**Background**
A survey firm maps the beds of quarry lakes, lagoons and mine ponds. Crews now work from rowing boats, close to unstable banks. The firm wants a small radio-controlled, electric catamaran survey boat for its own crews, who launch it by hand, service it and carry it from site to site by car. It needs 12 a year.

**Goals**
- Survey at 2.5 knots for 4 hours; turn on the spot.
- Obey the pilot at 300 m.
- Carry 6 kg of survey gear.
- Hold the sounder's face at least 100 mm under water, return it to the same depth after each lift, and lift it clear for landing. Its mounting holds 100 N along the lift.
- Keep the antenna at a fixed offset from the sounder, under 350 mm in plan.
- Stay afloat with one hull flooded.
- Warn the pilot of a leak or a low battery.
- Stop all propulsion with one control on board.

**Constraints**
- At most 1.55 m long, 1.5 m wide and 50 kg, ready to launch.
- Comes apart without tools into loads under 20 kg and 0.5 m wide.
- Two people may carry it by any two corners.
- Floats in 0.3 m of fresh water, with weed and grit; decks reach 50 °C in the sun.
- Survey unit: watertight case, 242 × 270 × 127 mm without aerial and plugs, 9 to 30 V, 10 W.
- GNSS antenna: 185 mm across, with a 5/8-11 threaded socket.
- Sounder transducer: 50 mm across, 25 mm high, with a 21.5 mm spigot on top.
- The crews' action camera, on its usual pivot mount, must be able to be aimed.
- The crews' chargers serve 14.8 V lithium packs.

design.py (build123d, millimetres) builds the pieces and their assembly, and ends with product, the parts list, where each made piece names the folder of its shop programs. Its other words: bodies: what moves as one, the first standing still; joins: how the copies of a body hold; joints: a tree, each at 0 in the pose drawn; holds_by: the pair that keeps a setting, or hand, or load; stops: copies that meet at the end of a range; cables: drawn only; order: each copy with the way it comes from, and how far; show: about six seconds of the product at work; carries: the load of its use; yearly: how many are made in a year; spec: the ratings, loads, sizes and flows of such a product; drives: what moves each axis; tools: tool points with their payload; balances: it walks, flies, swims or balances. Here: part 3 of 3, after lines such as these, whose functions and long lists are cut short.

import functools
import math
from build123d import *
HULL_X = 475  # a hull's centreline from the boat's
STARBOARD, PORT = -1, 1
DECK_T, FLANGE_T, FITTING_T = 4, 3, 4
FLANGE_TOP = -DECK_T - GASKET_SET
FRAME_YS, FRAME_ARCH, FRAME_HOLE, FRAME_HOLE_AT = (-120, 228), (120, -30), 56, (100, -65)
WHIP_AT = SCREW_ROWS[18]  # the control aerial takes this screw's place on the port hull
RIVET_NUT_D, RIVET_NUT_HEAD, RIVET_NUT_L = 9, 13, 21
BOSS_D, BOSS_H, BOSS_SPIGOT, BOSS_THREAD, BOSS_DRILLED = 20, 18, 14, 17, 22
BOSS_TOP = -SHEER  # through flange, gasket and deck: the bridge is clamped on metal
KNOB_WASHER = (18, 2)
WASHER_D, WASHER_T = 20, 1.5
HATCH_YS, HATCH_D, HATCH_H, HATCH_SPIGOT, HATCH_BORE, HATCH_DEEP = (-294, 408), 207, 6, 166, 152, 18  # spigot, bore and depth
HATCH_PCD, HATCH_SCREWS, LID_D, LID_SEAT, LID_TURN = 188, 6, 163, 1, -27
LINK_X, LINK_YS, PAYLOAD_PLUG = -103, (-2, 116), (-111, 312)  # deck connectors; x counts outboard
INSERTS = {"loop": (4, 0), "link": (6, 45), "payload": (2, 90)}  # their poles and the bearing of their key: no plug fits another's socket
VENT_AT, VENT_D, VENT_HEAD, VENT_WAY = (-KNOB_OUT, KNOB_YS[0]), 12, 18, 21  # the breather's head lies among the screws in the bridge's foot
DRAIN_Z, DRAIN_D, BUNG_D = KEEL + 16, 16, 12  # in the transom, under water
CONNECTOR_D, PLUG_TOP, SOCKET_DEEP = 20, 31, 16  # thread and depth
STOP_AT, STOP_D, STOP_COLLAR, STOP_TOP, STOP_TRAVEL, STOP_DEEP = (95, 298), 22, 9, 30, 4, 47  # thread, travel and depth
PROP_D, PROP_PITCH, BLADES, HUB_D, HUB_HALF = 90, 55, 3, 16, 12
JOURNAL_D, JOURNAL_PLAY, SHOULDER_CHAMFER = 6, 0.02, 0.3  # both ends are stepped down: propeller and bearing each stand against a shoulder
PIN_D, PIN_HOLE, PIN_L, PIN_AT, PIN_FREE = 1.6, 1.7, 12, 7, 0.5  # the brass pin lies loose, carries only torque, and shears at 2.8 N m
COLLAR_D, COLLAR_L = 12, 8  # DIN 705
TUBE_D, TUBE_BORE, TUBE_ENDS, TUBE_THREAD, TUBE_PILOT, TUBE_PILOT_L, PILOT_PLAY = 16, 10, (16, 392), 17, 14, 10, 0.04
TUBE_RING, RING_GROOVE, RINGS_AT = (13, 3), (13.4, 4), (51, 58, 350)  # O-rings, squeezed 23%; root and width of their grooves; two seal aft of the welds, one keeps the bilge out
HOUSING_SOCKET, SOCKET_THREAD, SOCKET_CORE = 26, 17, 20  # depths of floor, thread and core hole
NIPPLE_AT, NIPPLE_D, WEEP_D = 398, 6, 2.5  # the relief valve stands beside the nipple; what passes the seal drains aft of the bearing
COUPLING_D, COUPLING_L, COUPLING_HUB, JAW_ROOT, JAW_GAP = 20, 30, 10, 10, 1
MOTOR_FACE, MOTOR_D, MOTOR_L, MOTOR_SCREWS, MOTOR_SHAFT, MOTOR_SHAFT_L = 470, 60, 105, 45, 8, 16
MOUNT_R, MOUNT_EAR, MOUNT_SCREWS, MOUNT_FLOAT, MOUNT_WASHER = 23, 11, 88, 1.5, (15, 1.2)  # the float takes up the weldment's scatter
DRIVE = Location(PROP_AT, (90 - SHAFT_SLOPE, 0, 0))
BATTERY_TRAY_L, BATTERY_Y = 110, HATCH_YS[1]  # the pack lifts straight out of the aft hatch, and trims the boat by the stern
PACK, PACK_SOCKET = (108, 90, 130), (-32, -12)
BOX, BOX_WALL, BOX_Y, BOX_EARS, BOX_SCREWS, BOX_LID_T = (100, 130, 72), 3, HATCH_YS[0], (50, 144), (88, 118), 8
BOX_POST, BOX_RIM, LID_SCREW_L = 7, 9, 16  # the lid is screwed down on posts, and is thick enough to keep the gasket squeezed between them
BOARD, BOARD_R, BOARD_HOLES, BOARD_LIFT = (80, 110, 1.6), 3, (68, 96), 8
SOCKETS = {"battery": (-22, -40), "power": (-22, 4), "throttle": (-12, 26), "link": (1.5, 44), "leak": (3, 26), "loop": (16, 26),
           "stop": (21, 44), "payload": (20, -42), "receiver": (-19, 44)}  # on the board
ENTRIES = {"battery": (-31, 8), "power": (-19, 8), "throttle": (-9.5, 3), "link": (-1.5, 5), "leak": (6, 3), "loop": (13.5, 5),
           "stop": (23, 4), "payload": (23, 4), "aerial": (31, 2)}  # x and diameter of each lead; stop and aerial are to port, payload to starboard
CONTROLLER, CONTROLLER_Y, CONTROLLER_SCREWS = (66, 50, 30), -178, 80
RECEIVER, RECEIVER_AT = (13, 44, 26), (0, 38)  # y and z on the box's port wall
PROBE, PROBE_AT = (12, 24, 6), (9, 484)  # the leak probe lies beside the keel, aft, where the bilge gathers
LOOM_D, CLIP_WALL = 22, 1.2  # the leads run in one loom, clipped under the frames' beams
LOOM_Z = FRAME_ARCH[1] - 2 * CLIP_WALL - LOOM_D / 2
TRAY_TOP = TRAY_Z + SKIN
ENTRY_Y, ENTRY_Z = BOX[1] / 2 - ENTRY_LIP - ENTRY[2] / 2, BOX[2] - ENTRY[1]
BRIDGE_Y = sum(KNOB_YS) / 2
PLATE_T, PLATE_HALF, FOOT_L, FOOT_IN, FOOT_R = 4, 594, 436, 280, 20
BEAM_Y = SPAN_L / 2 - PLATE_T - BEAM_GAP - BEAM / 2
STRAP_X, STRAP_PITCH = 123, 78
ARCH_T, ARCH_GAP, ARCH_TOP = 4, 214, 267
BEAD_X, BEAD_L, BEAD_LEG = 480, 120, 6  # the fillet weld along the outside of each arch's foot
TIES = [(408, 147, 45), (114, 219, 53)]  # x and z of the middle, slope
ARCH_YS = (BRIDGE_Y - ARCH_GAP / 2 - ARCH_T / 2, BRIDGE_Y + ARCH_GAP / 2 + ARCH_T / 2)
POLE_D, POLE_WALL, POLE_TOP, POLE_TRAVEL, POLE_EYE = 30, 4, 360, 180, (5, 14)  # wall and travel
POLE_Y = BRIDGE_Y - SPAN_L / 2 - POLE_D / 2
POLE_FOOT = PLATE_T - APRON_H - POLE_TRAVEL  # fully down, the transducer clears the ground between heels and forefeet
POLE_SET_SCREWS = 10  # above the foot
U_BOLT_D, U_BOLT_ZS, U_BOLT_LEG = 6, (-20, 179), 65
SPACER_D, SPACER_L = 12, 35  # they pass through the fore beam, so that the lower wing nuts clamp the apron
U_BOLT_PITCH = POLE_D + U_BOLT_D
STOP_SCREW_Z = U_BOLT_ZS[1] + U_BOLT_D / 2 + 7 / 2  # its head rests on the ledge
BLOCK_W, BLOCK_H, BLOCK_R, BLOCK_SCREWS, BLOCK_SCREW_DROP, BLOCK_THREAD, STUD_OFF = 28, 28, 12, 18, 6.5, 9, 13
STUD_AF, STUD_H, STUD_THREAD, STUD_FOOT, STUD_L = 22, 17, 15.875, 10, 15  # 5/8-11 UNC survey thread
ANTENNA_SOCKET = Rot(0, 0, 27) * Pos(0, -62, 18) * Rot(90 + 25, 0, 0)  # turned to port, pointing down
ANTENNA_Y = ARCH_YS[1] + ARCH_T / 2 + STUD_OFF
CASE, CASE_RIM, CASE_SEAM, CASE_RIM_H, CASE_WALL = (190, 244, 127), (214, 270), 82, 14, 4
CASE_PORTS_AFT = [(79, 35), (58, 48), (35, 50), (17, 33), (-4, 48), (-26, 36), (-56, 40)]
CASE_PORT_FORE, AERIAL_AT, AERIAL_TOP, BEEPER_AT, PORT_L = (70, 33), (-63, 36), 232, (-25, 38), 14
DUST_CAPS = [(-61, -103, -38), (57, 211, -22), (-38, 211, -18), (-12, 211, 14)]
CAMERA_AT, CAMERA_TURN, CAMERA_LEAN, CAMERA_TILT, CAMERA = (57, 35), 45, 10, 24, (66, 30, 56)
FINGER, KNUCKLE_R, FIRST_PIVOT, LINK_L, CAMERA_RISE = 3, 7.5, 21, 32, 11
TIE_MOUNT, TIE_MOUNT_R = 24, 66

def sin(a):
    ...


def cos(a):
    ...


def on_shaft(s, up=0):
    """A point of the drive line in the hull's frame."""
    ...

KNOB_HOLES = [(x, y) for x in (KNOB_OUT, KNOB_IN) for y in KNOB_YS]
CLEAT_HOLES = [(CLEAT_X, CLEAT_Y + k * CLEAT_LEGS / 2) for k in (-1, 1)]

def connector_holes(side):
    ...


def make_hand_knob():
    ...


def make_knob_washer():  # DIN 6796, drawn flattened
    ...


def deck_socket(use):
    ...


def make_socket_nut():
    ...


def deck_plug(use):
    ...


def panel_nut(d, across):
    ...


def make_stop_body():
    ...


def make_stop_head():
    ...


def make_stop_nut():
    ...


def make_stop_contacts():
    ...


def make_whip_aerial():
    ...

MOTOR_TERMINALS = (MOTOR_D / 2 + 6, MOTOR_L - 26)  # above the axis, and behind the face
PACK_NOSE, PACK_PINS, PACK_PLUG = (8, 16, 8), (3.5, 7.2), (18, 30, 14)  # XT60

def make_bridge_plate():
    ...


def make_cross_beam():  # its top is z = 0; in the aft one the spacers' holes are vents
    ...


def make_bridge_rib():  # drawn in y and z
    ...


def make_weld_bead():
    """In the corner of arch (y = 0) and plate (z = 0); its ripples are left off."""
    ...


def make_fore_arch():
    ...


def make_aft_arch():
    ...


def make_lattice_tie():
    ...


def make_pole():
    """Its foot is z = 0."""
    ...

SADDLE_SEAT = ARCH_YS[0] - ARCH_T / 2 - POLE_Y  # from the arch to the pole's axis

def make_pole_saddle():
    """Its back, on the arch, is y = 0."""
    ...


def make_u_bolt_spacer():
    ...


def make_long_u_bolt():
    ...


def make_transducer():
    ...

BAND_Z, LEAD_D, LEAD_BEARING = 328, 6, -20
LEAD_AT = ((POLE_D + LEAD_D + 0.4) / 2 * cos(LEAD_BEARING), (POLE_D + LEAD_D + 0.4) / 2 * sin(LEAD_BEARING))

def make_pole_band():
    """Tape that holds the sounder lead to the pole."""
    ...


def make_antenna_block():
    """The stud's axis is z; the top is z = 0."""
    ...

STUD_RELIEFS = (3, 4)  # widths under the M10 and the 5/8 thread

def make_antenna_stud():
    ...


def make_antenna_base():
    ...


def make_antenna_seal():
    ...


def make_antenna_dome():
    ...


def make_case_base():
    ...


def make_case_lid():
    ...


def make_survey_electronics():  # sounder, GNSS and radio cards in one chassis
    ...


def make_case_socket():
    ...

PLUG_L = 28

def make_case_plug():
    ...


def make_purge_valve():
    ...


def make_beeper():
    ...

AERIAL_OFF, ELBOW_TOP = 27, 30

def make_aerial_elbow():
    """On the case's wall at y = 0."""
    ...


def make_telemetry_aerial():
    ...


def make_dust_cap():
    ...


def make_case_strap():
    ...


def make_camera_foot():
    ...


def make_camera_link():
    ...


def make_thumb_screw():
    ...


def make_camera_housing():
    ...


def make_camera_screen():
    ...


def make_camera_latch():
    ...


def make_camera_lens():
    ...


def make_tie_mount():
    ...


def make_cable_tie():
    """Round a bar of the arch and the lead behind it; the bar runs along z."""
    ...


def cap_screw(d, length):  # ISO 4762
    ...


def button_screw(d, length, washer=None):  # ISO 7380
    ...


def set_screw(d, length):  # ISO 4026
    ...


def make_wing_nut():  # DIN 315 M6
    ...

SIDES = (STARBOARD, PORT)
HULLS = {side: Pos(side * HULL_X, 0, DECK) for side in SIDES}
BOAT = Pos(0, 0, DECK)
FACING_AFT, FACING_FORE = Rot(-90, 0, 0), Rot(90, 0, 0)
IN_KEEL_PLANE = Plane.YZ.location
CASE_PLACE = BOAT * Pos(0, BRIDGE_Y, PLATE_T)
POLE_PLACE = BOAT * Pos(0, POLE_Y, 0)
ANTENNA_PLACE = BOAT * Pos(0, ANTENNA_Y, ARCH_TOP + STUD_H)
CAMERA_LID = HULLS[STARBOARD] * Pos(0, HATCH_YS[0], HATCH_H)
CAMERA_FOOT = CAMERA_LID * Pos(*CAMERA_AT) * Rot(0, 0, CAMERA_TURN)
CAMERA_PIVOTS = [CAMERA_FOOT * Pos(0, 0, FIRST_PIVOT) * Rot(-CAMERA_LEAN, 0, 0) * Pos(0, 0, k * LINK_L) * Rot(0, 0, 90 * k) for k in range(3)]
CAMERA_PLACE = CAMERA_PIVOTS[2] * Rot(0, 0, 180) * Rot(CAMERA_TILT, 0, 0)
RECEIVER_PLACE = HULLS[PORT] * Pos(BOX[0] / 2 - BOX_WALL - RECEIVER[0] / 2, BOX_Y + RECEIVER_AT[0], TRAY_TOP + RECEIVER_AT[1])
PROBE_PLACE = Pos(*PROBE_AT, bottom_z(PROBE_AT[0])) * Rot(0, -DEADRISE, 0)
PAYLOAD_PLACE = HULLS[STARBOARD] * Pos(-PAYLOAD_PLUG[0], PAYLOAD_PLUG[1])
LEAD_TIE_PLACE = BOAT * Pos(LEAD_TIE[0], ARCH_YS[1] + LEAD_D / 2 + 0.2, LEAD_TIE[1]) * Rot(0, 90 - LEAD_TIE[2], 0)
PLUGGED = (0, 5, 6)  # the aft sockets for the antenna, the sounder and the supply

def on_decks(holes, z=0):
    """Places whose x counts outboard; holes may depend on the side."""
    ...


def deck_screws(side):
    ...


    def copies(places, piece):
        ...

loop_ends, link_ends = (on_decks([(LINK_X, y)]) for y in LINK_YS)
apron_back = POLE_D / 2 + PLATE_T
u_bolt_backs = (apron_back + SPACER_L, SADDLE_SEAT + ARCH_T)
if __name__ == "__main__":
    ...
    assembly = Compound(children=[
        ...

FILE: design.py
        *copies(on_decks([VENT_AT], -DECK_T), panel_nut(VENT_D, 17)),  # Breather nut
        *copies(loop_ends, deck_socket("loop")),  # Loop socket
        *copies(loop_ends, deck_plug("loop")),  # Loop plug
        *copies(link_ends, deck_socket("link")),  # Deck socket
        *copies(link_ends, deck_plug("link")),  # Deck plug
        PAYLOAD_PLACE * deck_socket("payload"),  # Payload socket-1
        PAYLOAD_PLACE * deck_plug("payload"),  # Payload plug-1
        *copies(on_decks(connector_holes, -DECK_T), make_socket_nut()),  # Socket nut
        HULLS[PORT] * Pos(*STOP_AT) * make_stop_body(),  # Stop button body-1
        HULLS[PORT] * Pos(*STOP_AT) * make_stop_head(),  # Stop button head-1
        HULLS[PORT] * Pos(*STOP_AT, -DECK_T) * make_stop_nut(),  # Stop button nut-1
        HULLS[PORT] * Pos(*STOP_AT) * make_stop_contacts(),  # Stop button contacts-1
        HULLS[PORT] * Pos(*WHIP_AT) * make_whip_aerial(),  # Whip aerial-1

        BOAT * Pos(0, BRIDGE_Y, 0) * make_bridge_plate(),  # Bridge plate-1
        *copies([BOAT * Pos(0, BRIDGE_Y + k * BEAM_Y, 0) for k in (-1, 1)], make_cross_beam()),  # Cross beam
        *copies([BOAT * Pos(side * (FOOT_IN + PLATE_T / 2), BRIDGE_Y, 0) * IN_KEEL_PLANE for side in SIDES], make_bridge_rib()),  # Bridge rib
        BOAT * Pos(0, ARCH_YS[0], 0) * FACING_FORE * make_fore_arch(),  # Fore arch-1
        BOAT * Pos(0, ARCH_YS[1], 0) * FACING_FORE * make_aft_arch(),  # Aft arch-1
        *copies([BOAT * Pos(side * x, BRIDGE_Y, z) * Rot(0, side * slope, 0) * Rot(0, 0, -90 * side) for side in SIDES for x, z, slope in TIES], make_lattice_tie()),  # Lattice tie
        *copies([BOAT * Pos(side * BEAD_X, y, PLATE_T) * Rot(0, 0, turn) * Pos(0, ARCH_T / 2, 0) for y, turn in zip(ARCH_YS, (180, 0)) for side in SIDES], make_weld_bead()),  # Weld bead
        *copies(on_decks(KNOB_HOLES, PLATE_T), make_hand_knob()),  # Hand knob
        *copies(on_decks(KNOB_HOLES, PLATE_T), make_knob_washer()),  # Knob washer
        LEAD_TIE_PLACE * make_cable_tie(),  # Cable tie-1

        POLE_PLACE * Pos(0, 0, POLE_FOOT) * make_pole(),  # Pole-1
        POLE_PLACE * Pos(0, 0, POLE_FOOT) * make_transducer(),  # Transducer-1
        *copies([POLE_PLACE * Pos(k * POLE_D / 2, 0, POLE_FOOT + POLE_SET_SCREWS) * Rot(0, 90 * k, 0) for k in (-1, 1)], set_screw(4, 6)),  # Transducer set screw
        POLE_PLACE * Pos(0, POLE_D / 2, STOP_SCREW_Z) * FACING_AFT * cap_screw(4, 5),  # Depth stop screw-1
        POLE_PLACE * Pos(0, 0, BAND_Z) * make_pole_band(),  # Pole band-1
        POLE_PLACE * Pos(0, SADDLE_SEAT, U_BOLT_ZS[1]) * make_pole_saddle(),  # Pole saddle-1
        POLE_PLACE * Pos(0, SADDLE_SEAT + ARCH_T, U_BOLT_ZS[1]) * FACING_AFT * button_screw(5, 16),  # Saddle screw-1
        *copies([POLE_PLACE * Pos(0, 0, z) for z in U_BOLT_ZS[::-1]], make_long_u_bolt()),  # Long U-bolt
        *copies([POLE_PLACE * Pos(k * U_BOLT_PITCH / 2, apron_back, U_BOLT_ZS[0]) * FACING_AFT for k in (-1, 1)], make_u_bolt_spacer()),  # U-bolt spacer
        *copies([POLE_PLACE * Pos(k * U_BOLT_PITCH / 2, y, z) * FACING_AFT for y, z in zip(u_bolt_backs, U_BOLT_ZS) for k in (-1, 1)], make_wing_nut()),  # U-bolt nut

        BOAT * Pos(0, ANTENNA_Y, ARCH_TOP) * make_antenna_block(),  # Antenna block-1
        *copies([BOAT * Pos(k * BLOCK_SCREWS / 2, ARCH_YS[1] - ARCH_T / 2, ARCH_TOP - BLOCK_SCREW_DROP) * FACING_FORE for k in (-1, 1)], button_screw(4, 12)),  # Block screw
        BOAT * Pos(0, ANTENNA_Y, ARCH_TOP) * make_antenna_stud(),  # Antenna stud-1
        ANTENNA_PLACE * make_antenna_base(),  # Antenna base-1
        ANTENNA_PLACE * ANTENNA_SOCKET * make_case_plug(),  # Antenna plug-1
        ANTENNA_PLACE * make_antenna_seal(),  # Antenna seal-1
        ANTENNA_PLACE * make_antenna_dome(),  # Antenna dome-1

        CASE_PLACE * make_case_base(),  # Case base-1
        CASE_PLACE * make_case_lid(),  # Case lid-1
        CASE_PLACE * Pos(0, 0, CASE_WALL) * make_survey_electronics(),  # Survey electronics-1
        *copies([CASE_PLACE * Pos(x, CASE[1] / 2, z) * FACING_AFT for x, z in CASE_PORTS_AFT] + [CASE_PLACE * Pos(CASE_PORT_FORE[0], -CASE[1] / 2, CASE_PORT_FORE[1]) * FACING_FORE], make_case_socket()),  # Case socket
        *copies([CASE_PLACE * Pos(CASE_PORTS_AFT[k][0], CASE[1] / 2 + PORT_L, CASE_PORTS_AFT[k][1]) * FACING_AFT for k in PLUGGED], make_case_plug()),  # Case plug
        CASE_PLACE * Pos(-CASE[0] / 2, 0, 48) * Rot(0, -90, 0) * make_purge_valve(),  # Purge valve-1
        CASE_PLACE * Pos(BEEPER_AT[0], -CASE[1] / 2, BEEPER_AT[1]) * FACING_FORE * make_beeper(),  # Beeper-1
        CASE_PLACE * Pos(AERIAL_AT[0], -CASE[1] / 2, AERIAL_AT[1]) * make_aerial_elbow(),  # Aerial elbow-1
        CASE_PLACE * Pos(AERIAL_AT[0], -CASE[1] / 2 - AERIAL_OFF, AERIAL_AT[1] + ELBOW_TOP) * make_telemetry_aerial(),  # Telemetry aerial-1
        *copies([BOAT * Pos(*at) for at in DUST_CAPS], make_dust_cap()),  # Dust cap
        *copies([BOAT * Pos(0, BRIDGE_Y + k * STRAP_PITCH / 2, 0) for k in (-1, 1)], make_case_strap()),  # Case strap

        CAMERA_FOOT * make_camera_foot(),  # Camera foot-1
        *copies(CAMERA_PIVOTS[:2], make_camera_link()),  # Camera link
        *copies([pivot * Pos(-2.5 * FINGER, 0, 0) * Rot(0, -90, 0) for pivot in CAMERA_PIVOTS], make_thumb_screw()),  # Thumb screw
        CAMERA_PLACE * make_camera_housing(),  # Camera housing-1
        CAMERA_PLACE * Pos(0, CAMERA[1] / 2, CAMERA_RISE + CAMERA[2] / 2) * make_camera_screen(),  # Camera screen-1
        CAMERA_PLACE * Pos(0, 0, CAMERA_RISE + CAMERA[2]) * make_camera_latch(),  # Camera latch-1
        CAMERA_PLACE * Pos(12, -CAMERA[1] / 2 - 7, CAMERA_RISE + CAMERA[2] - 20) * FACING_FORE * make_camera_lens(),  # Camera lens-1
        *copies([CAMERA_LID * Rot(0, 0, 90 * k) * Pos(TIE_MOUNT_R, 0, 0) for k in range(4)], make_tie_mount()),  # Tie mount
    ])


# ================================================================ product
GREY, BLACK, STEEL = "#454b52 paint", "black plastic", "stainless steel"
PLATE = "aluminium 5052-H32"
BAR = "aluminium 6061-T6"
PROFILE = "aluminium 6063-T6"


def made(name, material, finish, **more):
    return {name: {"folder": name.lower().replace(" ", "_"), "material": material, "finish": finish, **more}}


def bought(name, what, material, finish, grams, *threads, **more):
    return {name: {"bought": what, "material": material, "finish": finish, "grams": grams, **({"threads": list(threads)} if threads else {}), **more}}


def standard(name, what, finish=STEEL):
    return {name: {"bought": what, "finish": finish}}


def thread(male, d, pitch, start, end):
    """Along z between two heights, or between two points."""
    start, end = ([0, 0, p] if isinstance(p, (int, float)) else list(p) for p in (start, end))
    return {"male": male, "d": d, "pitch": pitch, "from": start, "to": end}


def named(name, each, hull=0):
    """The copies of a piece that belong to hull 0 (starboard) or 1 (port); each may give the two counts."""
    counts = each if isinstance(each, tuple) else (each, each)
    return [f"{name}-{hull * counts[0] + k + 1}" for k in range(counts[hull])]


def point(place, x=0, y=0, z=0):
    return [round(v, 2) for v in (place * Pos(x, y, z)).position]


def way(place, x, y, z):
    return [round(v, 5) for v in (place * Pos(x, y, z)).position - place.position]


A4 = "stainless steel 316"
MOTOR = "brushed permanent-magnet DC motor 60 x 105, 14.8 V 150 W, 3000 rpm, 0.45 N m, with self-resetting thermal cut-out"
HATCH = "screw-in deck hatch 152, IP67"
CONNECTORS = {"Loop": "loop", "Deck": "link", "Payload": "payload"}
BEARING = "sealed stainless ball bearing 636-2RS, 6 x 22 x 7"
COUPLING = "backlash-free jaw coupling 20 x 30, bores 6 and 8, spider 98 Shore A, 5 N m, 10 N m peak"
KNOB = "three-lobe hand knob 42, M8 x 20 stainless stud, with captive conical spring washer"
BREATHER = "membrane breather M12 x 1.5, IP68, 2 l/min at 70 mbar, with lock nut"
DRAIN = "transom drain M16 with captive screw bung and seals"
STOP = "emergency stop button 22 mm, 40 mm head, twist release, 2 NC, IP67"
ANTENNA = "GNSS survey antenna 185 mm, 5 V, 5/8-11 mount"
SURVEY = "survey unit in a watertight case: 200 kHz echo sounder, GNSS and telemetry, 9 to 30 V 10 W"
ACTION = "action camera in its diving housing, with its own cell"
MOUNT = "action camera pivot mount"
THUMB_NUT = (2.5 * FINGER, 2.5 * FINGER + 5)
U_THREAD = 16

pieces = {}
for entry in [
    *[made(name, PLATE, GREY) for name in ("Hull bottom", "Hull side left", "Hull side right", "Transom", "Frame", "Deck flange", "Skeg", "Skeg web", "Motor bracket",
                                           "Battery tray", "Battery stop", "Control tray", "Bridge plate", "Bridge rib", "Fore arch", "Aft arch", "Lattice tie")],
    made("Cross beam", PROFILE, GREY),
    made("Knob boss", BAR, GREY, threads=[thread(False, 8, 1.25, BOSS_TOP, BOSS_TOP - BOSS_THREAD)]),
    made("Stern sleeve", BAR, GREY),
    made("Stern tube", BAR, "aluminium", threads=[thread(True, TUBE_D, 1.5, *[TUBE_ENDS[1] - TUBE_ENDS[0] - TUBE_PILOT_L - run for run in (0, TUBE_THREAD)])]),
    made("Seal housing", BAR, "aluminium", threads=[thread(False, TUBE_D, 1.5, 0, SOCKET_THREAD)]),
    made("Seal retainer", BAR, "aluminium"),
    made("Coupling guard", "PA12", "light grey plastic"),
    made("Motor mount", PLATE, "aluminium"),
    made("Shaft", A4, STEEL),
    made("Shaft bush", "acetal (POM)", "white plastic"),
    made("Starboard deck", "ASA", "white plastic"),
    made("Port deck", "ASA", "white plastic"),
    made("Deck gasket", "foam", "black foam"),  # closed-cell EPDM
    made("Control box", "PA12", "light grey plastic"),
    made("Box lid", "acrylic", "clear"),
    made("Box gasket", "foam", "black foam"),
    made("Entry seal", "foam", "black foam"), made("Starboard entry seal", "foam", "black foam"),
    made("Hull board", "FR4", "green"),
    *[made(name, "foam", "#b9cfe0 foam") for name in ("Mid foam", "Side foam")],
    made("Pole", BAR, "black paint"),
    made("Pole saddle", "acetal (POM)", BLACK),
    made("Antenna block", BAR, "black paint", threads=[thread(False, STUD_FOOT, 1.5, 0, -BLOCK_H)]),
    made("Antenna stud", A4, STEEL, threads=[thread(True, STUD_FOOT, 1.5, -STUD_L, -STUD_RELIEFS[0])]),

    standard("Clinch nut", "CLINCH M4"), standard("Bracket nut", "CLINCH M5"), standard("Insert", "INSERT M3x6", "brass"),
    standard("Collar set screw", "ISO4026 M4x4"), standard("Coupling set screw", "ISO4026 M4x6"), standard("Transducer set screw", "ISO4026 M4x6"),
    standard("Motor screw", "ISO4762 M5x16"), standard("Depth stop screw", "ISO4762 M4x5"),
    standard("Board screw", "ISO7380 M3x6"), standard("Tray screw", "ISO7380 M4x8"),
    standard("Saddle screw", "ISO7380 M5x16"), standard("Block screw", "ISO7380 M4x12"),
    standard("Hatch screw", "ISO10642 M4x16"), standard("Cleat screw", "ISO10642 M6x60"),
    standard("Hatch nut", "ISO10511 M4"), standard("Propeller nut", "ISO7040 M6"), standard("U-bolt nut", "DIN315 M6"),
    standard("Hatch O-ring", "ORING 155x2.5", "black rubber"), standard("Tube O-ring", "ORING 13x3", "black rubber"),
    bought("Deck screw", "button head screw M6 x 25 with captive sealing washer 20 x 1.5, A4", A4, STEEL, 10, thread(True, 6, 1, -1, WASHER_T - 25)),
    bought("Rivet nut", "closed-end blind rivet nut M6, flat head with under-head seal, sheet 1-4, A4", A4, STEEL, 6, thread(False, 6, 1, -8, 1 - RIVET_NUT_L)),
    bought("Open rivet nut", "blind rivet nut M6, flat head with under-head seal, sheet 1-4, A4", A4, STEEL, 5.5, thread(False, 6, 1, -8, -RIVET_NUT_L)),
    bought("Long U-bolt", f"U-bolt M6 for 30 mm tube, legs {U_BOLT_LEG}, A4", A4, STEEL, 41,
           *[thread(True, 6, 1, (k * U_BOLT_PITCH / 2, U_BOLT_LEG, 0), (k * U_BOLT_PITCH / 2, U_BOLT_LEG - U_THREAD, 0)) for k in (-1, 1)]),
    bought("U-bolt spacer", f"aluminium round spacer M6 x {SPACER_L}, plain, outside {SPACER_D}", "aluminium", "aluminium", 8),
    bought("Weld bead", "TIG filler rod ER5356, laid as a fillet and coated undressed", PLATE, GREY, 8),
    bought("Hand knob", KNOB, "PA6-GF30", BLACK, 28, thread(True, 8, 1.25, 0, KNOB_WASHER[1] - 20)),
    bought("Knob washer", KNOB, A4, STEEL, 3),
    bought("Mount screw", "socket cap screw M5 x 12 with captive washer 15 x 1.2, A4", A4, STEEL, 4.5, thread(True, 5, 0.8, 0, MOUNT_WASHER[1] - 12)),
    bought("Lid screw", f"knurled thumb screw M3 x {LID_SCREW_L}, with collar, head 12 x 7.5", A4, STEEL, 4, thread(True, 3, 0.5, 0, -LID_SCREW_L)),

    bought("Motor", MOTOR, "steel", "black paint", 760, *[thread(False, 5, 0.8, (k * MOTOR_SCREWS / 2, 0, 0), (k * MOTOR_SCREWS / 2, 0, 11)) for k in (-1, 1)]),
    bought("Motor rotor", MOTOR, "steel", "steel", 400),
    *[bought(name, COUPLING, "aluminium", "aluminium", 9, thread(False, 4, 0.7, (0, COUPLING_D / 2, COUPLING_HUB / 2), (0, bore / 2, COUPLING_HUB / 2)))
      for name, bore in (("Coupling", JOURNAL_D), ("Motor hub", MOTOR_SHAFT))],
    bought("Coupling spider", COUPLING, "TPU", "red plastic", 2),
    bought("Drive pin", f"brass shear pin {PIN_D} x {PIN_L}, half hard", "brass", "brass", 0.2),
    bought("Shaft collar", "set collar DIN 705 A 6, A4", A4, STEEL, 5, thread(False, 4, 0.7, (0, COLLAR_D / 2, 0), (0, JOURNAL_D / 2, 0))),
    bought("Bearing inner ring", BEARING, "stainless steel 420", STEEL, 3),
    bought("Bearing outer ring", BEARING, "stainless steel 420", STEEL, 10),
    bought("Circlip", "bore circlip DIN 472 22 x 1, groove 23 x 1.1", "stainless spring steel 301", STEEL, 1),
    bought("Shaft seal", "rotary shaft seal 8 x 16 x 7, type A, nbr", "rubber", "black rubber", 2.7),
    bought("Grease nipple", "stainless cone-head greaser, 45 degrees, M6, A4", A4, STEEL, 5, thread(True, NIPPLE_D, 1, 0, -5.5)),
    bought("Relief valve", "grease relief fitting M6, opens at 0.3 bar, A4", A4, STEEL, 4, thread(True, NIPPLE_D, 1, 0, -5.5)),
    *[bought(f"{hand} propeller", f"weed-cutting propeller {PROP_D} x {PROP_PITCH}, three blades, {hand.lower()} hand", A4, STEEL, 60) for hand in ("Right", "Left")],

    bought("Battery", "lithium-ion battery 4S 14.8 V 24 Ah 40 A, with protection circuit and thermistor, 30 A blade fuse and XT60 socket", "PVC", "#2456a6 plastic", 2400),
    bought("Battery plug", "XT60 plug with angled grip, 60 A", "PA6", "yellow plastic", 10),
    bought("Battery strap", "webbing strap 20 mm with cam buckle", "fabric", "black fabric", 22, flexible=True),
    bought("Loom clip", "edge clip for sheet 1 to 3 mm, with its releasable cable tie", "PA6", BLACK, 2),
    bought("Speed controller", "waterproof reversing speed controller for brushed motors, 7 to 18 V, current limit 30 A for 2 s and then 12 A, arms only at neutral, signal-loss stop", "aluminium", "black paint", 130),
    bought("Receiver", "2.4 GHz radio receiver with throttle mixing, failsafe, and telemetry of two analogue inputs 0 to 3.3 V and one alarm input, 5 V 0.5 W", "ABS", BLACK, 16),
    bought("Leak probe", "two-pin bilge water probe", "ABS", BLACK, 4),
    bought("Air bag", "tapered buoyancy air bag of coated nylon cloth, 5 l", "fabric", "yellow fabric", 110, flexible=True),
    bought("Breather", BREATHER, A4, STEEL, 12, thread(True, VENT_D, 1.5, 0, -10)),
    bought("Breather nut", BREATHER, A4, STEEL, 4, thread(False, VENT_D, 1.5, 0, -4)),
    bought("Drain socket", DRAIN, "PA6", BLACK, 3, thread(True, DRAIN_D, 1.5, 0, -9), thread(False, BUNG_D, 1.5, 2.5, -9)),
    bought("Drain nut", DRAIN, "PA6", BLACK, 1, thread(False, DRAIN_D, 1.5, 0, -4)),
    bought("Drain bung", DRAIN, "PA6", BLACK, 2, thread(True, BUNG_D, 1.5, 0, -10)),
    bought("Whip aerial", "2.4 GHz whip aerial, M6 stud with sealing washer and coaxial plug", A4, "blackened steel", 6, thread(True, 6, 1, -1, -24)),
    bought("Edge trim", "rubber edge trim for 3 mm plate, joined into a ring", "rubber EPDM", "black rubber", 140),
    bought("Hatch ring", HATCH, "ASA", "#25262a plastic", 110, thread(False, HATCH_BORE, 4, LID_SEAT, -HATCH_DEEP)),
    bought("Hatch lid", HATCH, "ASA", "#25262a plastic", 140, thread(True, HATCH_BORE, 4, LID_SEAT - 3, LID_SEAT + 2 - HATCH_DEEP)),
    bought("Cleat", "nylon deck cleat 165", "PA6-GF30", BLACK, 45),
    *[bought(f"{name} {half}", f"sealed circular bulkhead connector M20, {INSERTS[use][0]} poles, keyed, 5 A, IP68", "brass", "nickel-plated", grams, *threads)
      for name, use in CONNECTORS.items()
      for half, grams, threads in (("socket", 40, [thread(True, CONNECTOR_D, 1.5, 0, -SOCKET_DEEP), thread(True, 18, 1, 13, 5)]), ("plug", 35, [thread(False, 18, 1, 5, 13)]))],
    bought("Socket nut", "lock nut M20 x 1.5 for a bulkhead connector", "brass", "nickel-plated", 5, thread(False, CONNECTOR_D, 1.5, 0, -3.5)),
    bought("Stop button body", STOP, "PA6", "light grey plastic", 14, thread(True, STOP_D, 1.5, -0.5, -13)),
    bought("Stop button head", STOP, "PA6", "#e8392e plastic", 14),
    bought("Stop button nut", STOP, "PA6", "grey plastic", 4, thread(False, STOP_D, 1.5, 0, -6)),
    bought("Stop button contacts", STOP, "PA6", "grey plastic", 28),

    bought("Transducer", "echo sounder transducer 200 kHz, 9 degrees, with 5 m lead", "TPU", BLACK, 220),
    bought("Pole band", "self-amalgamating tape 18 mm", "rubber", "black rubber", 2),
    bought("Antenna base", ANTENNA, "aluminium", "#e4e0d6 paint", 520, thread(False, STUD_THREAD, 25.4 / 11, 0, STUD_L + 4)),
    bought("Antenna plug", ANTENNA, "brass", "nickel-plated", 16),
    bought("Antenna seal", ANTENNA, "rubber", "dark grey rubber", 15),
    bought("Antenna dome", ANTENNA, "ASA", "#f2f0ea plastic", 150),
    bought("Case base", SURVEY, "PP", "#f7b500 plastic", 620),
    bought("Case lid", SURVEY, "PP", "#f7b500 plastic", 400),
    bought("Survey electronics", SURVEY, "FR4", "green", 900),
    bought("Case socket", SURVEY, "brass", "nickel-plated", 18),
    bought("Case plug", SURVEY, "brass", "nickel-plated", 16),
    bought("Purge valve", SURVEY, "PP", BLACK, 6),
    bought("Beeper", SURVEY, "ABS", BLACK, 10),
    bought("Aerial elbow", SURVEY, "brass", "nickel-plated", 60),
    bought("Telemetry aerial", SURVEY, "TPU", BLACK, 55),
    bought("Dust cap", "connector dust cap on a bead chain", "brass", "nickel-plated", 8),
    bought("Case strap", "webbing strap 20 mm with cam buckle, 0.8 m", "fabric", "#1533b5 fabric", 30, flexible=True),
    bought("Camera foot", MOUNT + ": buckle on an adhesive pad", "PC", BLACK, 18, thread(False, 5, 0.8, *[(x, 0, FIRST_PIVOT) for x in THUMB_NUT])),
    bought("Camera link", MOUNT + ": short link", "PC", BLACK, 8, thread(False, 5, 0.8, *[(0, y, LINK_L) for y in THUMB_NUT])),
    bought("Thumb screw", "camera thumb screw M5 x 20", "PC", BLACK, 8, thread(True, 5, 0.8, -5, -20)),
    bought("Camera housing", ACTION, "PC", "#c4c6c8 plastic", 135),
    bought("Camera screen", ACTION, "PC", BLACK, 5),
    bought("Camera latch", ACTION, "PC", BLACK, 6),
    bought("Camera lens", ACTION, "glass", "black glass", 4),
    bought("Cable tie", "cable tie 2.5 x 100, nylon, 80 N", "PA6", BLACK, 0.3, flexible=True),
    bought("Tie mount", "self-adhesive cable tie mount 24", "PA6", BLACK, 1.5),
]:
    pieces.update(entry)

ABOVE, BELOW, AFT, FORE = [0, 0, 1], [0, 0, -1], [0, 1, 0], [0, -1, 0]
AHEAD, ASTERN, OVER_SHAFT = way(DRIVE, 0, 0, 1), way(DRIVE, 0, 0, -1), way(DRIVE, 0, 1, 0)
SCREW_COUNTS = tuple(len(deck_screws(side)) for side in SIDES)
NUT_COUNTS = tuple(n + len(CLEAT_HOLES) for n in SCREW_COUNTS)
PLUG_COUNTS = tuple(len(connector_holes(side)) for side in SIDES)
DECKS, PROPELLERS = ("Starboard deck-1", "Port deck-1"), ("Right propeller-1", "Left propeller-1")
ENTRY_SEALS = named("Starboard entry seal", 2), named("Entry seal", 2)
HULL_NAMES = ("starboard", "port")


def put(copies, direction=None, travel=None, **more):
    return {"put": [copies] if isinstance(copies, str) else copies, **({"from": direction, "travel": travel} if direction else {}), **more}


def connectors(half, h):
    return [f"{name} {half}-{h + 1}" for name in CONNECTORS if h == 0 or name != "Payload"]


def hull_joins(h):
    def one(name):
        return f"{name}-{h + 1}"

    bottom, flange, sleeve, sides = one("Hull bottom"), one("Deck flange"), one("Stern sleeve"), [one("Hull side left"), one("Hull side right")]
    frames, tube, housing, stops = named("Frame", 2, h), one("Stern tube"), one("Seal housing"), named("Battery stop", 2, h)
    seams = [(bottom, other) for other in [sleeve, one("Skeg web"), one("Motor bracket"), one("Battery tray"), one("Control tray"), one("Transom"), *sides, *frames]]
    seams += [(sleeve, one("Skeg")), (sleeve, one("Skeg web")), tuple(sides), (flange, one("Transom")), *[(one("Battery tray"), stop) for stop in stops]]
    seams += [(side, other) for side in sides for other in [one("Transom"), flange, *frames]] + [(flange, other) for other in frames + named("Knob boss", 4, h)]
    return [
        *[[a, b, "weld"] for a, b in seams],  # TIG: watertight round plating, sleeve and bosses, stitched at frames and trays
        *[[nut, flange, "crimp"] for nut in named("Rivet nut", NUT_COUNTS, h) + ["Open rivet nut-1"] * h],
        *[[nut, one("Control tray"), "press"] for nut in named("Clinch nut", 6, h)], *[[nut, one("Motor bracket"), "press"] for nut in named("Bracket nut", 2, h)],
        *[[insert, one("Control box"), "press"] for insert in named("Insert", 8, h)],  # knurled, and melted in
        [one("Shaft bush"), tube, "press"], [one("Shaft seal"), housing, "press"],  # the propeller and the retainer shut them in
        [one("Bearing inner ring"), one("Shaft"), "press"], [one("Battery plug"), one("Battery"), "press"],
        [housing, tube, "glue"],  # thread sealant, of the kind that hand tools undo
        [one("Circlip"), housing, "snap"], [one("Coupling guard"), housing, "snap"],
        *[[screw, one("Motor"), "glue"] for screw in named("Motor screw", 2, h)],  # medium thread locker, as on the set screws
        [one("Collar set screw"), one("Shaft collar"), "glue"],
        *[[screw, one(hub), "glue"] for screw, hub in zip(named("Coupling set screw", 2, h), ("Coupling", "Motor hub"))],
        *[[ring, DECKS[h], "glue"] for ring in named("Hatch ring", 2, h)],  # bedded in sealant, with their screws
        *[[foam, bottom, "glue"] for foam in named("Mid foam", 2, h) + named("Side foam", 2, h)], [one("Leak probe"), bottom, "glue"],
        *[[bag, bottom, "glue"] for bag in named("Air bag", 2, h)],  # by their patches
        [one("Edge trim"), flange, "glue"],
        [ENTRY_SEALS[h][0], one("Control box"), "glue"],  # the lower half is bedded in contact adhesive, so that it stays while the leads are laid in
        *[[clip, frame, "clamp"] for clip, frame in zip(named("Loom clip", 2, h), frames)],
        *[[one("Battery strap"), other, "tie"] for other in [*stops, one("Battery")]],
    ]


# To renew seal and bearing, with the deck lifted: unclip the guard, draw the motor off its coupling, take hub, collar and circlip out at the housing's window, and take off propeller and pin.
# Push the shaft 60 forward and pull the bearing off its end; then draw the shaft out aft. The retainer drops out, and the seal is hooked out or, with the housing unscrewed, drifted out.
# The stern tube then slides out aft, for new O-rings and bush. No foam or weld is touched.
def hull_steps(h):
    def one(name):
        return f"{name}-{h + 1}"

    def group(name, *steps):
        return {"group": f"{HULL_NAMES[h]} {name}", "steps": list(steps)}

    def whole(name):
        return f"@{HULL_NAMES[h]} {name}"

    inserts, seals, hub_screws = named("Insert", 8, h), ENTRY_SEALS[h], named("Coupling set screw", 2, h)
    stop = [put(["Stop button body-1", "Stop button head-1"], ABOVE, 20), put("Stop button nut-1", BELOW, 20), put("Stop button contacts-1", BELOW, 20)]
    return [
        put(one("Hull bottom")),
        put(one("Stern sleeve"), ASTERN, 200), put(one("Skeg web"), [1, 0, 0], 150), put(one("Skeg"), BELOW, 60),
        group("tray", put(one("Control tray")), put(named("Clinch nut", 6, h), BELOW, 10)),
        group("cradle", put(one("Battery tray")), put(named("Battery stop", 2, h), ABOVE, 30)),
        group("bracket", put(one("Motor bracket")), put(named("Bracket nut", 2, h), ASTERN, 10)),
        *[put(whole(name), ABOVE, 100) for name in ("tray", "cradle", "bracket")], put(named("Frame", 2, h), ABOVE, 100),
        put(one("Hull side left"), [1, 0, 0], 200), put(one("Hull side right"), [-1, 0, 0], 200), put(one("Transom"), AFT, 30),
        group("flange", put(one("Deck flange")), put(named("Knob boss", 4, h), BELOW, 20)),
        put(whole("flange"), ABOVE, 40),
        put(named("Rivet nut", NUT_COUNTS, h) + ["Open rivet nut-1"] * h, ABOVE, 30),
        put(one("Drain socket"), AFT, 15), put(one("Drain nut"), path=[[0, -90, 0], [0, 0, 220]]), put(one("Drain bung"), AFT, 15),
        group("stern tube", put(one("Stern tube")), put(one("Shaft bush"), ASTERN, 20), put(named("Tube O-ring", len(RINGS_AT), h), in_place="opened")),  # stretched over the lands, and greased
        group("shaft", put(one("Shaft")), put([one("Bearing inner ring"), one("Bearing outer ring")], AHEAD, 35)),
        group("collar", put(one("Shaft collar")), put(one("Collar set screw"), OVER_SHAFT, 10)),  # tightened through the housing's window
        group("motor", put([one("Motor"), one("Motor rotor")]), put(one("Motor hub"), ASTERN, 20), put(hub_screws[1], OVER_SHAFT, 15), put(one("Coupling spider"), ASTERN, 15)),
        group("drive", put(one("Seal housing")), put(one("Shaft seal"), AHEAD, 70), put(one("Seal retainer"), AHEAD, 65), put(whole("stern tube"), ASTERN, 30), put(whole("shaft"), AHEAD, 500),
              put(one("Circlip"), AHEAD, 50), put(whole("collar"), AHEAD, 50), put(one("Coupling"), AHEAD, 40), put(hub_screws[0], OVER_SHAFT, 20),
              put(whole("motor"), AHEAD, 30), put(one("Motor mount"), ASTERN, 500), put(named("Motor screw", 2, h), ASTERN, 20),
              put(one("Grease nipple"), OVER_SHAFT, 15), put(one("Relief valve"), [1, 0, 0], 15), put(one("Coupling guard"), OVER_SHAFT, 40)),
        put(whole("drive"), path=[[600 * v for v in AHEAD], [0, 0, 50], [260 * v for v in AHEAD], [0, 0, 150]]),  # through the fore opening, under the frames
        put(named("Mount screw", 2, h), path=[[120 * v for v in AHEAD], [0, 0, 200]]),
        put(one("Drive pin"), OVER_SHAFT, 15), put(PROPELLERS[h], ASTERN, 60), put(one("Propeller nut"), ASTERN, 20),  # run up to the hub, and eased back a fifth of a turn
        put(named("Loom clip", 2, h), path=[[0, 0, -12], [0, 60, 0], [0, 0, 150]]), put(one("Leak probe"), ABOVE, 220),
        put(named("Mid foam", 2, h), ABOVE, 220), put(named("Side foam", 2, h), path=[[0, 0, 40], [0, 36, 0], [0, 0, 220]]),
        put(named("Air bag", 2, h), in_place="opened"),  # laid in flat, then blown up
        group("control box", put(one("Control box")), put(inserts, ABOVE, 80), put(one("Hull board"), ABOVE, 80), put(named("Board screw", 4, h), ABOVE, 80),
              *[put("Receiver-1", ABOVE, 50)] * h, put(seals[0], ABOVE, 30)),
        put(whole("control box"), ABOVE, 200), put(one("Speed controller"), path=[[0, 0, 85], [0, -20, 0], [0, 0, 115]]), put(named("Tray screw", 6, h), ABOVE, 200),
        put(one("Battery strap"), in_place="threaded"), put(one("Deck gasket"), ABOVE, 10),
        put(seals[1], ABOVE, 130),  # once the leads are plugged in, with the deck lying on blocks above the hull
        put(one("Box gasket"), ABOVE, 120), put(one("Box lid"), ABOVE, 120), put(named("Lid screw", 4, h), ABOVE, 120),
        group("deck", put(DECKS[h]), put(named("Hatch ring", 2, h), ABOVE, 30), put(named("Hatch screw", 12, h), ABOVE, 20), put(named("Hatch nut", 12, h), BELOW, 20),
              put([*connectors("socket", h), one("Breather")], ABOVE, 25), put([*named("Socket nut", PLUG_COUNTS, h), one("Breather nut")], BELOW, 20), *stop * h),
        put(whole("deck"), ABOVE, 160),
        put(named("Deck screw", SCREW_COUNTS, h) + ["Whip aerial-1"] * h, ABOVE, 30),
        put(one("Cleat"), ABOVE, 10), put(named("Cleat screw", 2, h), ABOVE, 65),
        put(one("Edge trim"), in_place="wound"),  # a strip, pushed on all round and butt-glued
        put(one("Battery"), ABOVE, 200), put(one("Battery plug"), ABOVE, 70),
        put(named("Hatch O-ring", 2, h), ABOVE, 10), put(named("Hatch lid", 2, h), ABOVE, 25),
    ]


TIE_COPIES, U_NUTS, THUMB_SCREWS = named("Lattice tie", 4), named("U-bolt nut", 4), named("Thumb screw", 3)
ARCHES, BEAMS, RIBS, BEADS = ["Fore arch-1", "Aft arch-1"], named("Cross beam", 2), named("Bridge rib", 2), named("Weld bead", 4)
SURVEY_UNIT = ["Case base-1", "Case lid-1", "Survey electronics-1", *named("Case socket", 8), "Purge valve-1", "Beeper-1", "Aerial elbow-1", "Telemetry aerial-1"]
CAMERA_UNIT = ["Camera housing-1", "Camera screen-1", "Camera latch-1", "Camera lens-1"]
order = [
    {"group": "bridge", "steps": [put("Bridge plate-1"), put(BEAMS, BELOW, 50), put(RIBS, BELOW, 50), put(ARCHES, ABOVE, 20), put(BEADS, ABOVE, 10), put(TIE_COPIES, ABOVE, 170)]},
    *[{"group": f"{name} hull", "steps": hull_steps(h)} for h, name in enumerate(HULL_NAMES)],
    put("@bridge"),
    *[step for h, name in enumerate(HULL_NAMES) for step in (put(f"@{name} hull", BELOW, 80), put(named("Knob washer", 4, h), ABOVE, 30), put(named("Hand knob", 4, h), ABOVE, 30))],
    put(SURVEY_UNIT, path=[[0, 0, 4], [0, -350, 0]]), put(named("Case strap", 2), in_place="threaded"),
    put("Pole saddle-1", FORE, 20), put("Saddle screw-1", AFT, 25),
    {"group": "pole", "steps": [put("Pole-1"), put("Transducer-1", BELOW, 40), put("Transducer set screw-1", [-1, 0, 0], 10), put("Transducer set screw-2", [1, 0, 0], 10),
                                put("Depth stop screw-1", AFT, 10), put("Pole band-1", in_place="wound")]},
    put("@pole", FORE, 60), put(named("Long U-bolt", 2), FORE, 90), put(named("U-bolt spacer", 2), path=[[0, 50, 0], [0, 0, -320]]),
    put(U_NUTS[:2], path=[[0, 20, 0], [0, 0, -320]]), put(U_NUTS[2:], path=[[0, 18, 0], [0, 0, 250]]),
    put("Antenna block-1", AFT, 20), put(named("Block screw", 2), FORE, 20), put("Antenna stud-1", ABOVE, 20),
    put(["Antenna base-1", "Antenna plug-1", "Antenna seal-1", "Antenna dome-1"], ABOVE, 25),
    *[put(connectors("plug", h), path=[[0, 0, 16], [-side * 70, 0, 0], [0, 0, 400]]) for h, side in enumerate(SIDES)], put(named("Case plug", 3), AFT, 30), put([*named("Dust cap", 4), "Cable tie-1"], in_place="tied"),
    put(["Camera foot-1", *named("Tie mount", 4)], ABOVE, 10),
    *[step for part, screw, pivot in zip(("Camera link-1", "Camera link-2", CAMERA_UNIT), THUMB_SCREWS, CAMERA_PIVOTS)
      for step in (put(part, way(pivot, 0, 0, 1), 20), put(screw, way(pivot, -1, 0, 0), 25))],
]


def cable(d, finish, place, start, end, *spots):
    """A lead through spots (x, y, z[, body]) of a frame, leaving along start and arriving along end."""
    at = [Vector(spot[:3]) for spot in spots]
    ways = [Vector(start), *[(b - a).normalized() + (c - b).normalized() for a, b, c in zip(at, at[1:], at[2:])], Vector(end)]
    return {"d": d, "finish": finish, "through": [[spot[3] if len(spot) > 3 else "boat", point(place, *p), way(place, *w.normalized())] for spot, p, w in zip(spots, at, ways)]}


LOOM_BEARINGS = {"battery": 160, "link": 225, "leak": 270, "stop": 315, "payload": 315, "aerial": 0, "loop": 80}
BOARD_TOP, ENTRY_LEVEL = TRAY_TOP + BOARD_LIFT + BOARD[2], TRAY_TOP + ENTRY_Z

def hull_cables(side):
    """The leads from the deck lie in slack loops on the foam: the deck lifts 160 with them plugged in."""
    def loom(name, *ys):
        return [(0.3 * LOOM_D * cos(LOOM_BEARINGS[name]), y, LOOM_Z + 0.3 * LOOM_D * sin(LOOM_BEARINGS[name])) for y in ys]

    def entry(name):
        return [(ENTRIES[name][0], BOX_Y + BOX[1] / 2 + y, ENTRY_LEVEL) for y in (8, 0)]

    def down_to(name):
        """From the entry in a quarter circle to its socket on the board."""
        (start, d), (x, y) = ENTRIES[name], SOCKETS[name]
        r = min(4 * d, ENTRY_Y - y - 2)
        return [(start + (x - start) * a / 120, BOX_Y + y + r - r * sin(a), ENTRY_LEVEL - r + r * cos(a)) for a in (0, 30, 60, 90)] + [(x, BOX_Y + y, BOARD_TOP)]

    def from_fore_clip(name):
        clip, (x, y, z) = loom(name, FRAME_YS[0] + 20, FRAME_YS[0], FRAME_YS[0] - 14), entry(name)[0]
        return clip + [(clip[-1][0] + (x - clip[-1][0]) * u, clip[-1][1] + (y - clip[-1][1]) * v, clip[-1][2] + (z - clip[-1][2]) * u) for u, v in ((0.15, 0.3), (0.85, 0.7))]

    def from_aft_clip(name):
        return loom(name, FRAME_YS[1] + 20, FRAME_YS[1], FRAME_YS[1] - 20) + from_fore_clip(name)

    def lead(name, finish, start, *spots):
        return cable(ENTRIES[name][1], finish, HULLS[side], start, BELOW, *spots, *entry(name), *down_to(name))

    def from_controller(name, back):
        x, y, z = entry(name)[0]
        r = z - TRAY_TOP - CONTROLLER[2]
        return [(x, y + back * cos(a), z - r + r * sin(a)) for a in (0, 45)]

    def across(*spots):
        """x counts outboard."""
        return [(side * x, y, z) for x, y, z in spots]

    socket, stern_loop = 4 - SOCKET_DEEP, [(0, 335, -62), (-28, 312, -60), (-10, 280, -55)]
    plug = (PACK_SOCKET[0], BATTERY_Y + PACK_SOCKET[1] - PACK_PLUG[1] / 2, TRAY_TOP + PACK[2] + PACK_PLUG[2] / 2)
    terminals = MOTOR_FACE + MOTOR_TERMINALS[1] + 20
    leads = [
        lead("battery", "red rubber", FORE, plug, (-20, 310, -40), *from_aft_clip("battery")),
        lead("loop", "orange rubber", BELOW, *across((LINK_X, LINK_YS[0], socket), (-98, 4, -46), (-60, 30, -64), (10, 30, -64), (45, -5, -58), (26, -46, -35), (6, -76, -33)), *from_fore_clip("loop")),
        lead("link", "grey rubber", BELOW, *across((LINK_X, LINK_YS[1], socket), (-98, 122, -46), (-60, 145, -62), (0, 120, -60), (5, 60, -56), (-20, -10, -56)), (-8, -60, -55), *from_fore_clip("link")),
        lead("leak", "blue rubber", FORE, point(PROBE_PLACE, y=-PROBE[1] / 2, z=PROBE[2] / 2), (14, 440, -187), (17, 355, -185), (18, 310, -150), (4, 274, -74), *from_aft_clip("leak")),
        lead("power", "red rubber", ABOVE, *from_controller("power", 30)),
        lead("throttle", "black rubber", ABOVE, *from_controller("throttle", 24)),
        cable(7, "blue rubber", HULLS[side], AFT, ASTERN, (0, CONTROLLER_Y + CONTROLLER[1] / 2, TRAY_TOP + CONTROLLER[2] / 2), (0, -100, -152), (0, 0, -104),
              *[tuple(on_shaft(terminals + ahead, MOTOR_TERMINALS[0])) for ahead in (30, 0)]),
    ]
    if side == STARBOARD:
        x, y = SOCKETS["stop"]
        return leads + [
            lead("payload", "black rubber", BELOW, (-PAYLOAD_PLUG[0], PAYLOAD_PLUG[1], socket), (106, 314, -46), (70, 328, -62), *stern_loop, *from_aft_clip("payload")),
            cable(2, "yellow rubber", HULLS[side], ABOVE, BELOW, *[(x + u, BOX_Y + y, BOARD_TOP + z) for u, z in ((-4, 0), (-6, 14), (-10, 28), (-2, 36), (6, 28), (2, 14), (0, 0))]),
        ]
    receiver = HULLS[PORT].inverse() * RECEIVER_PLACE
    return leads + [
        lead("stop", "yellow rubber", BELOW, (*STOP_AT, -STOP_DEEP), (79, 302, -64), (42, 324, -62), *stern_loop, *from_aft_clip("stop")),
        cable(4, "black rubber", HULLS[side], (-1, 0, 0), BELOW, point(receiver, -RECEIVER[0] / 2, 14, 4), *[(x, BOX_Y + y, TRAY_TOP + z) for x, y, z in ((-4, 14, 42), (-18, 26, 38), (-20, 41, 28))],
              (SOCKETS["receiver"][0], BOX_Y + SOCKETS["receiver"][1], BOARD_TOP)),
        cable(2, "black rubber", HULLS[side], BELOW, FORE, (*WHIP_AT, FLANGE_TOP - RIVET_NUT_L + 3), (114, 526, -33), (104, 518, -27), (92, 490, -24), (88, 440, -26), (80, 370, -32), (30, 290, -41),
              *from_aft_clip("aerial"), *entry("aerial"), *[(ENTRIES["aerial"][0], BOX_Y + ENTRY_Y - y, ENTRY_LEVEL) for y in (2, 10)], point(receiver, 0, RECEIVER[1] / 2, 18)),
    ]


def link_cable(y):
    """Braided, from deck to deck through the lattice ties."""
    half = [(HULL_X + LINK_X, PLUG_TOP - 7), (HULL_X + LINK_X, 45), (355, 118), (300, 176), (215, 208), (120, 209)]
    return cable(11, "#aab4c4 plastic", BOAT, ABOVE, BELOW, *[(-x, y, z) for x, z in half], (0, y, 206), *[(x, y, z) for x, z in half[::-1]])


def case_plug(k):
    return (CASE_PORTS_AFT[PLUGGED[k]][0], BRIDGE_Y + CASE[1] / 2 + PORT_L + PLUG_L, PLATE_T + CASE_PORTS_AFT[PLUGGED[k]][1])


COIL_R, COIL_Y, COIL_TURNS = 74, 105, 4
coil = [(COIL_R * cos(a), COIL_Y + COIL_R * sin(a), PLATE_T + CASE[2] + 5.5 + a / 360 * (LEAD_D + 0.6)) for a in range(0, 360 * COIL_TURNS + 1, 45)]
SPARE_R, SPARE_Y = 38, -14  # the antenna lead's coil
spare = [(SPARE_R * cos(a), SPARE_Y - SPARE_R * sin(a), PLATE_T + CASE[2] + 11 + a / 360 * 5.6) for a in range(45, 360 * COIL_TURNS + 226, 45)]
lead_x, lead_y = LEAD_AT[0], POLE_Y + LEAD_AT[1]
antenna_plug = point(BOAT.inverse() * ANTENNA_PLACE * ANTENNA_SOCKET, z=PLUG_L)
# Each lead is drawn as one round cable with all its cores. The sounder's coil lies loose and pays out as the pole rises
# Rails. Each hull has its own pack, 14.8 V 24 Ah; only the control supply passes between the hulls. The packs are charged ashore; their plugs, under the aft hatches, isolate the boat.
#   Pack > 30 A fuse at its terminal > battery lead, 2 x 4 mm2 > hull board > main relay, 40 A > switched bus. With the stop loop open, nothing draws current.
#   Switched bus > power lead, 2 x 4 mm2 > speed controller > motor lead, 2 x 4 mm2 > motor, 12 A running, 30 A for 2 s. No brakes, no encoders.
#   Switched bus > 3 A fuse > payload lead (starboard) > survey unit, 0.7 A, which feeds transducer, antenna and telemetry aerial.
#   Switched bus > divider, 47k over 10k > one of the receiver's two analogue inputs, the starboard one through crossed cores of the aft link cable. The pilot sees both packs; the alarm is set at 13.6 V.
#   Control supply, 0.4 A, from whichever pack is higher: each pack > 1 A fuse > diode > joined through the forward link cable.
#   Main switch and stop: control supply > stop lead > red button > loop lead and forward link cable > wire bridge in the starboard board's stop socket > both relay coils and regulators.
#   Regulator, 5 V 0.5 A > receiver lead > receiver (port) with its whip; throttle leads > speed controllers, the starboard one through crossed cores of the aft link cable.
#   Leak leads > both probes in parallel, through the aft link cable > the receiver's alarm input.
#   The button, or either plug of the forward cable pulled, switches the whole boat off; the controllers then start only from neutral.
#   The starboard board's receiver socket and the port board's payload socket stay empty. The camera runs on its own cell.
cables = [
    *hull_cables(STARBOARD), *hull_cables(PORT), *[link_cable(y) for y in LINK_YS],
    cable(6, "black rubber", BOAT, ABOVE, FORE, (-HULL_X - PAYLOAD_PLUG[0], PAYLOAD_PLUG[1], PLUG_TOP - 7), (-360, 305, 65), (-325, 225, 108),
          *[point(BOAT.inverse() * LEAD_TIE_PLACE, 0, ARCH_T / 2 + 0.2, z) for z in (-14, 0, 14)], (-200, 192, 138), (-155, 230, 108), (-85, 262, 60), case_plug(2)),
    cable(LEAD_D, "black rubber", BOAT, ABOVE, FORE, (0, POLE_Y, POLE_FOOT + 30, "pole"), (0, POLE_Y, POLE_TOP - 40, "pole"), (-3, POLE_Y, POLE_TOP, "pole"), (-12, POLE_Y + 3, 392, "pole"), (7, POLE_Y - 2, 412, "pole"),
          (26, POLE_Y - 7, 390, "pole"), (lead_x, lead_y, BAND_Z + 14, "pole"), (lead_x, lead_y, BAND_Z - 14, "pole"), (24, POLE_Y + 2, 240), (32, POLE_Y + 10, 175), (42, -60, 148), (68, 20, 140),
          *coil, (82, 165, 152), (88, 225, 110), (62, 262, 55), (10, 268, 30), case_plug(1)),
    cable(5, "black rubber", BOAT, way(ANTENNA_SOCKET, 0, 0, 1), FORE, antenna_plug, (52, 58, 274), (58, 30, 240), (60, 20, 188), (48, -10, 153),
          *spare, (0, 28, 169), (48, 44, 174), (98, 68, 163), (124, 135, 125), (140, 205, 72), (112, 250, 42), case_plug(0)),
    *[cable(1.6, STEEL, BOAT, (0, y - start[1], -4), BELOW, start, (x, y, z + 8), (x, y, z)) for (x, y, z), start in zip(DUST_CAPS, [
        (AERIAL_AT[0], BRIDGE_Y - CASE[1] / 2 - AERIAL_OFF, PLATE_T + AERIAL_AT[1] - 10),
        *[(CASE_PORTS_AFT[k][0], BRIDGE_Y + CASE[1] / 2 + PORT_L, PLATE_T + CASE_PORTS_AFT[k][1] - 6) for k in (1, 4, 3)]])],
]

product = {
    "name": "Twin-hull survey boat",
    "yearly": 12,
    "pieces": pieces,
    "balances": True,  # it swims; ashore it rests on both skegs and both forefeet
    "bodies": {
        "boat": ["Bridge plate-1"],
        **{f"{name} shaft": [f"{part}-{h + 1}" for part in ("Shaft", "Bearing inner ring", "Shaft collar", "Collar set screw", "Coupling", "Coupling spider", "Motor hub", "Motor rotor", "Drive pin", "Propeller nut")]
           + [PROPELLERS[h], *named("Coupling set screw", 2, h)] for h, name in enumerate(HULL_NAMES)},
        "pole": ["Pole-1", "Transducer-1", *named("Transducer set screw", 2), "Depth stop screw-1", "Pole band-1"],
        "camera": CAMERA_UNIT,
        "stop button": ["Stop button head-1"],
    },
    "joins": [
        *hull_joins(0), *hull_joins(1),
        *[[arch_name, other, "weld"] for arch_name in ARCHES for other in ["Bridge plate-1", *TIE_COPIES]],  # TIG fillets
        *[[bead, other, "weld"] for k, bead in enumerate(BEADS) for other in (ARCHES[k // 2], "Bridge plate-1")],
        *[[under, "Bridge plate-1", "weld"] for under in BEAMS + RIBS], *[[beam, rib, "weld"] for beam in BEAMS for rib in RIBS],  # the beams are stitched along their inner side
        *[[band, other, "tie"] for band in named("Case strap", 2) for other in ("Case lid-1", "Bridge plate-1")],
        *[[pane, "Camera housing-1", "glue"] for pane in ("Camera lens-1", "Camera screen-1")],  # sealed into the housing as it is sold
        ["Camera link-1", "Camera foot-1", "clamp"], ["Camera link-2", "Camera link-1", "clamp"],  # these two pivots also turn when their thumb screws are slack
        ["Receiver-1", "Control box-2", "glue"],  # on foam tape
        ["Pole band-1", "Pole-1", "tie"], ["Cable tie-1", "Aft arch-1", "tie"],
        *[[screw, "Pole-1", "glue"] for screw in ["Depth stop screw-1", *named("Transducer set screw", 2)]],  # thread locker
        *[[pad, "Hatch lid-1", "glue"] for pad in ["Camera foot-1", *named("Tie mount", 4)]],
    ],
    "joints": [
        *[{"name": f"{name} propeller", "type": "hinge", "on": "boat", "moves": f"{name} shaft", "at": point(HULLS[side] * DRIVE), "axis": AHEAD} for side, name in zip(SIDES, HULL_NAMES)],
        {"name": "pole lift", "type": "slide", "on": "boat", "moves": "pole", "at": point(POLE_PLACE), "axis": ABOVE, "range": [0, POLE_TRAVEL], "holds_by": ["Long U-bolt-1", "Pole-1"]},  # both U-bolts clamp it; slackened, it also turns
        {"name": "camera tilt", "type": "hinge", "on": "boat", "moves": "camera", "at": point(CAMERA_PLACE), "axis": way(CAMERA_PLACE, 1, 0, 0), "range": [-105 - CAMERA_TILT, 78 - CAMERA_TILT], "holds_by": ["Camera link-2", "Camera housing-1"]},
        {"name": "stop", "type": "slide", "on": "boat", "moves": "stop button", "at": point(HULLS[PORT], *STOP_AT, STOP_TOP), "axis": BELOW, "range": [0, STOP_TRAVEL], "holds_by": ["Stop button body-1", "Stop button head-1"]},
    ],
    "stops": [
        {"joint": "pole lift", "at": 0, "between": ["Depth stop screw-1", "Pole saddle-1"]},
        {"joint": "pole lift", "at": POLE_TRAVEL, "between": ["Transducer-1", "Bridge plate-1"]},
        {"joint": "stop", "at": STOP_TRAVEL, "between": ["Stop button head-1", "Stop button body-1"]},
    ],
    "drives": [{"joint": f"{name} propeller", "by": [f"Motor-{h + 1}", f"Motor rotor-{h + 1}"], "rated": 0.45, "peak": 1.2, "speed": 18000} for h, name in enumerate(HULL_NAMES)],
    "tools": [{"on": "Bridge plate-1", "at": point(CASE_PLACE), "payload_kg": 6}],
    "carries": [{"on": ["Bridge plate-1"], "newtons": 100}],
    "cables": cables,
    "order": order,
    "show": [
        {"move": {"pole lift": POLE_TRAVEL}, "seconds": 0.8},
        {"move": {"starboard propeller": 720, "port propeller": -720}, "seconds": 1.2, "steady": True},
        {"move": {"pole lift": 0, "camera tilt": -15}, "seconds": 1},
        {"move": {"starboard propeller": 2160, "port propeller": -2160}, "seconds": 2, "steady": True},
        {"move": {"starboard propeller": 2880, "port propeller": -1440, "camera tilt": 0}, "seconds": 1.2, "steady": True},
    ],
    "spec": {"size": [1326, 1400, None], "grams": 37000, "volts": 14.8, "watts": 135, "run_hours": 4,  # mass and power are estimates; watts on survey
             "loads": [{"joint": "starboard propeller", "newton_metres": 1.2}, {"joint": "port propeller", "newton_metres": 1.2}, {"joint": "pole lift", "newtons": 100}]},
}
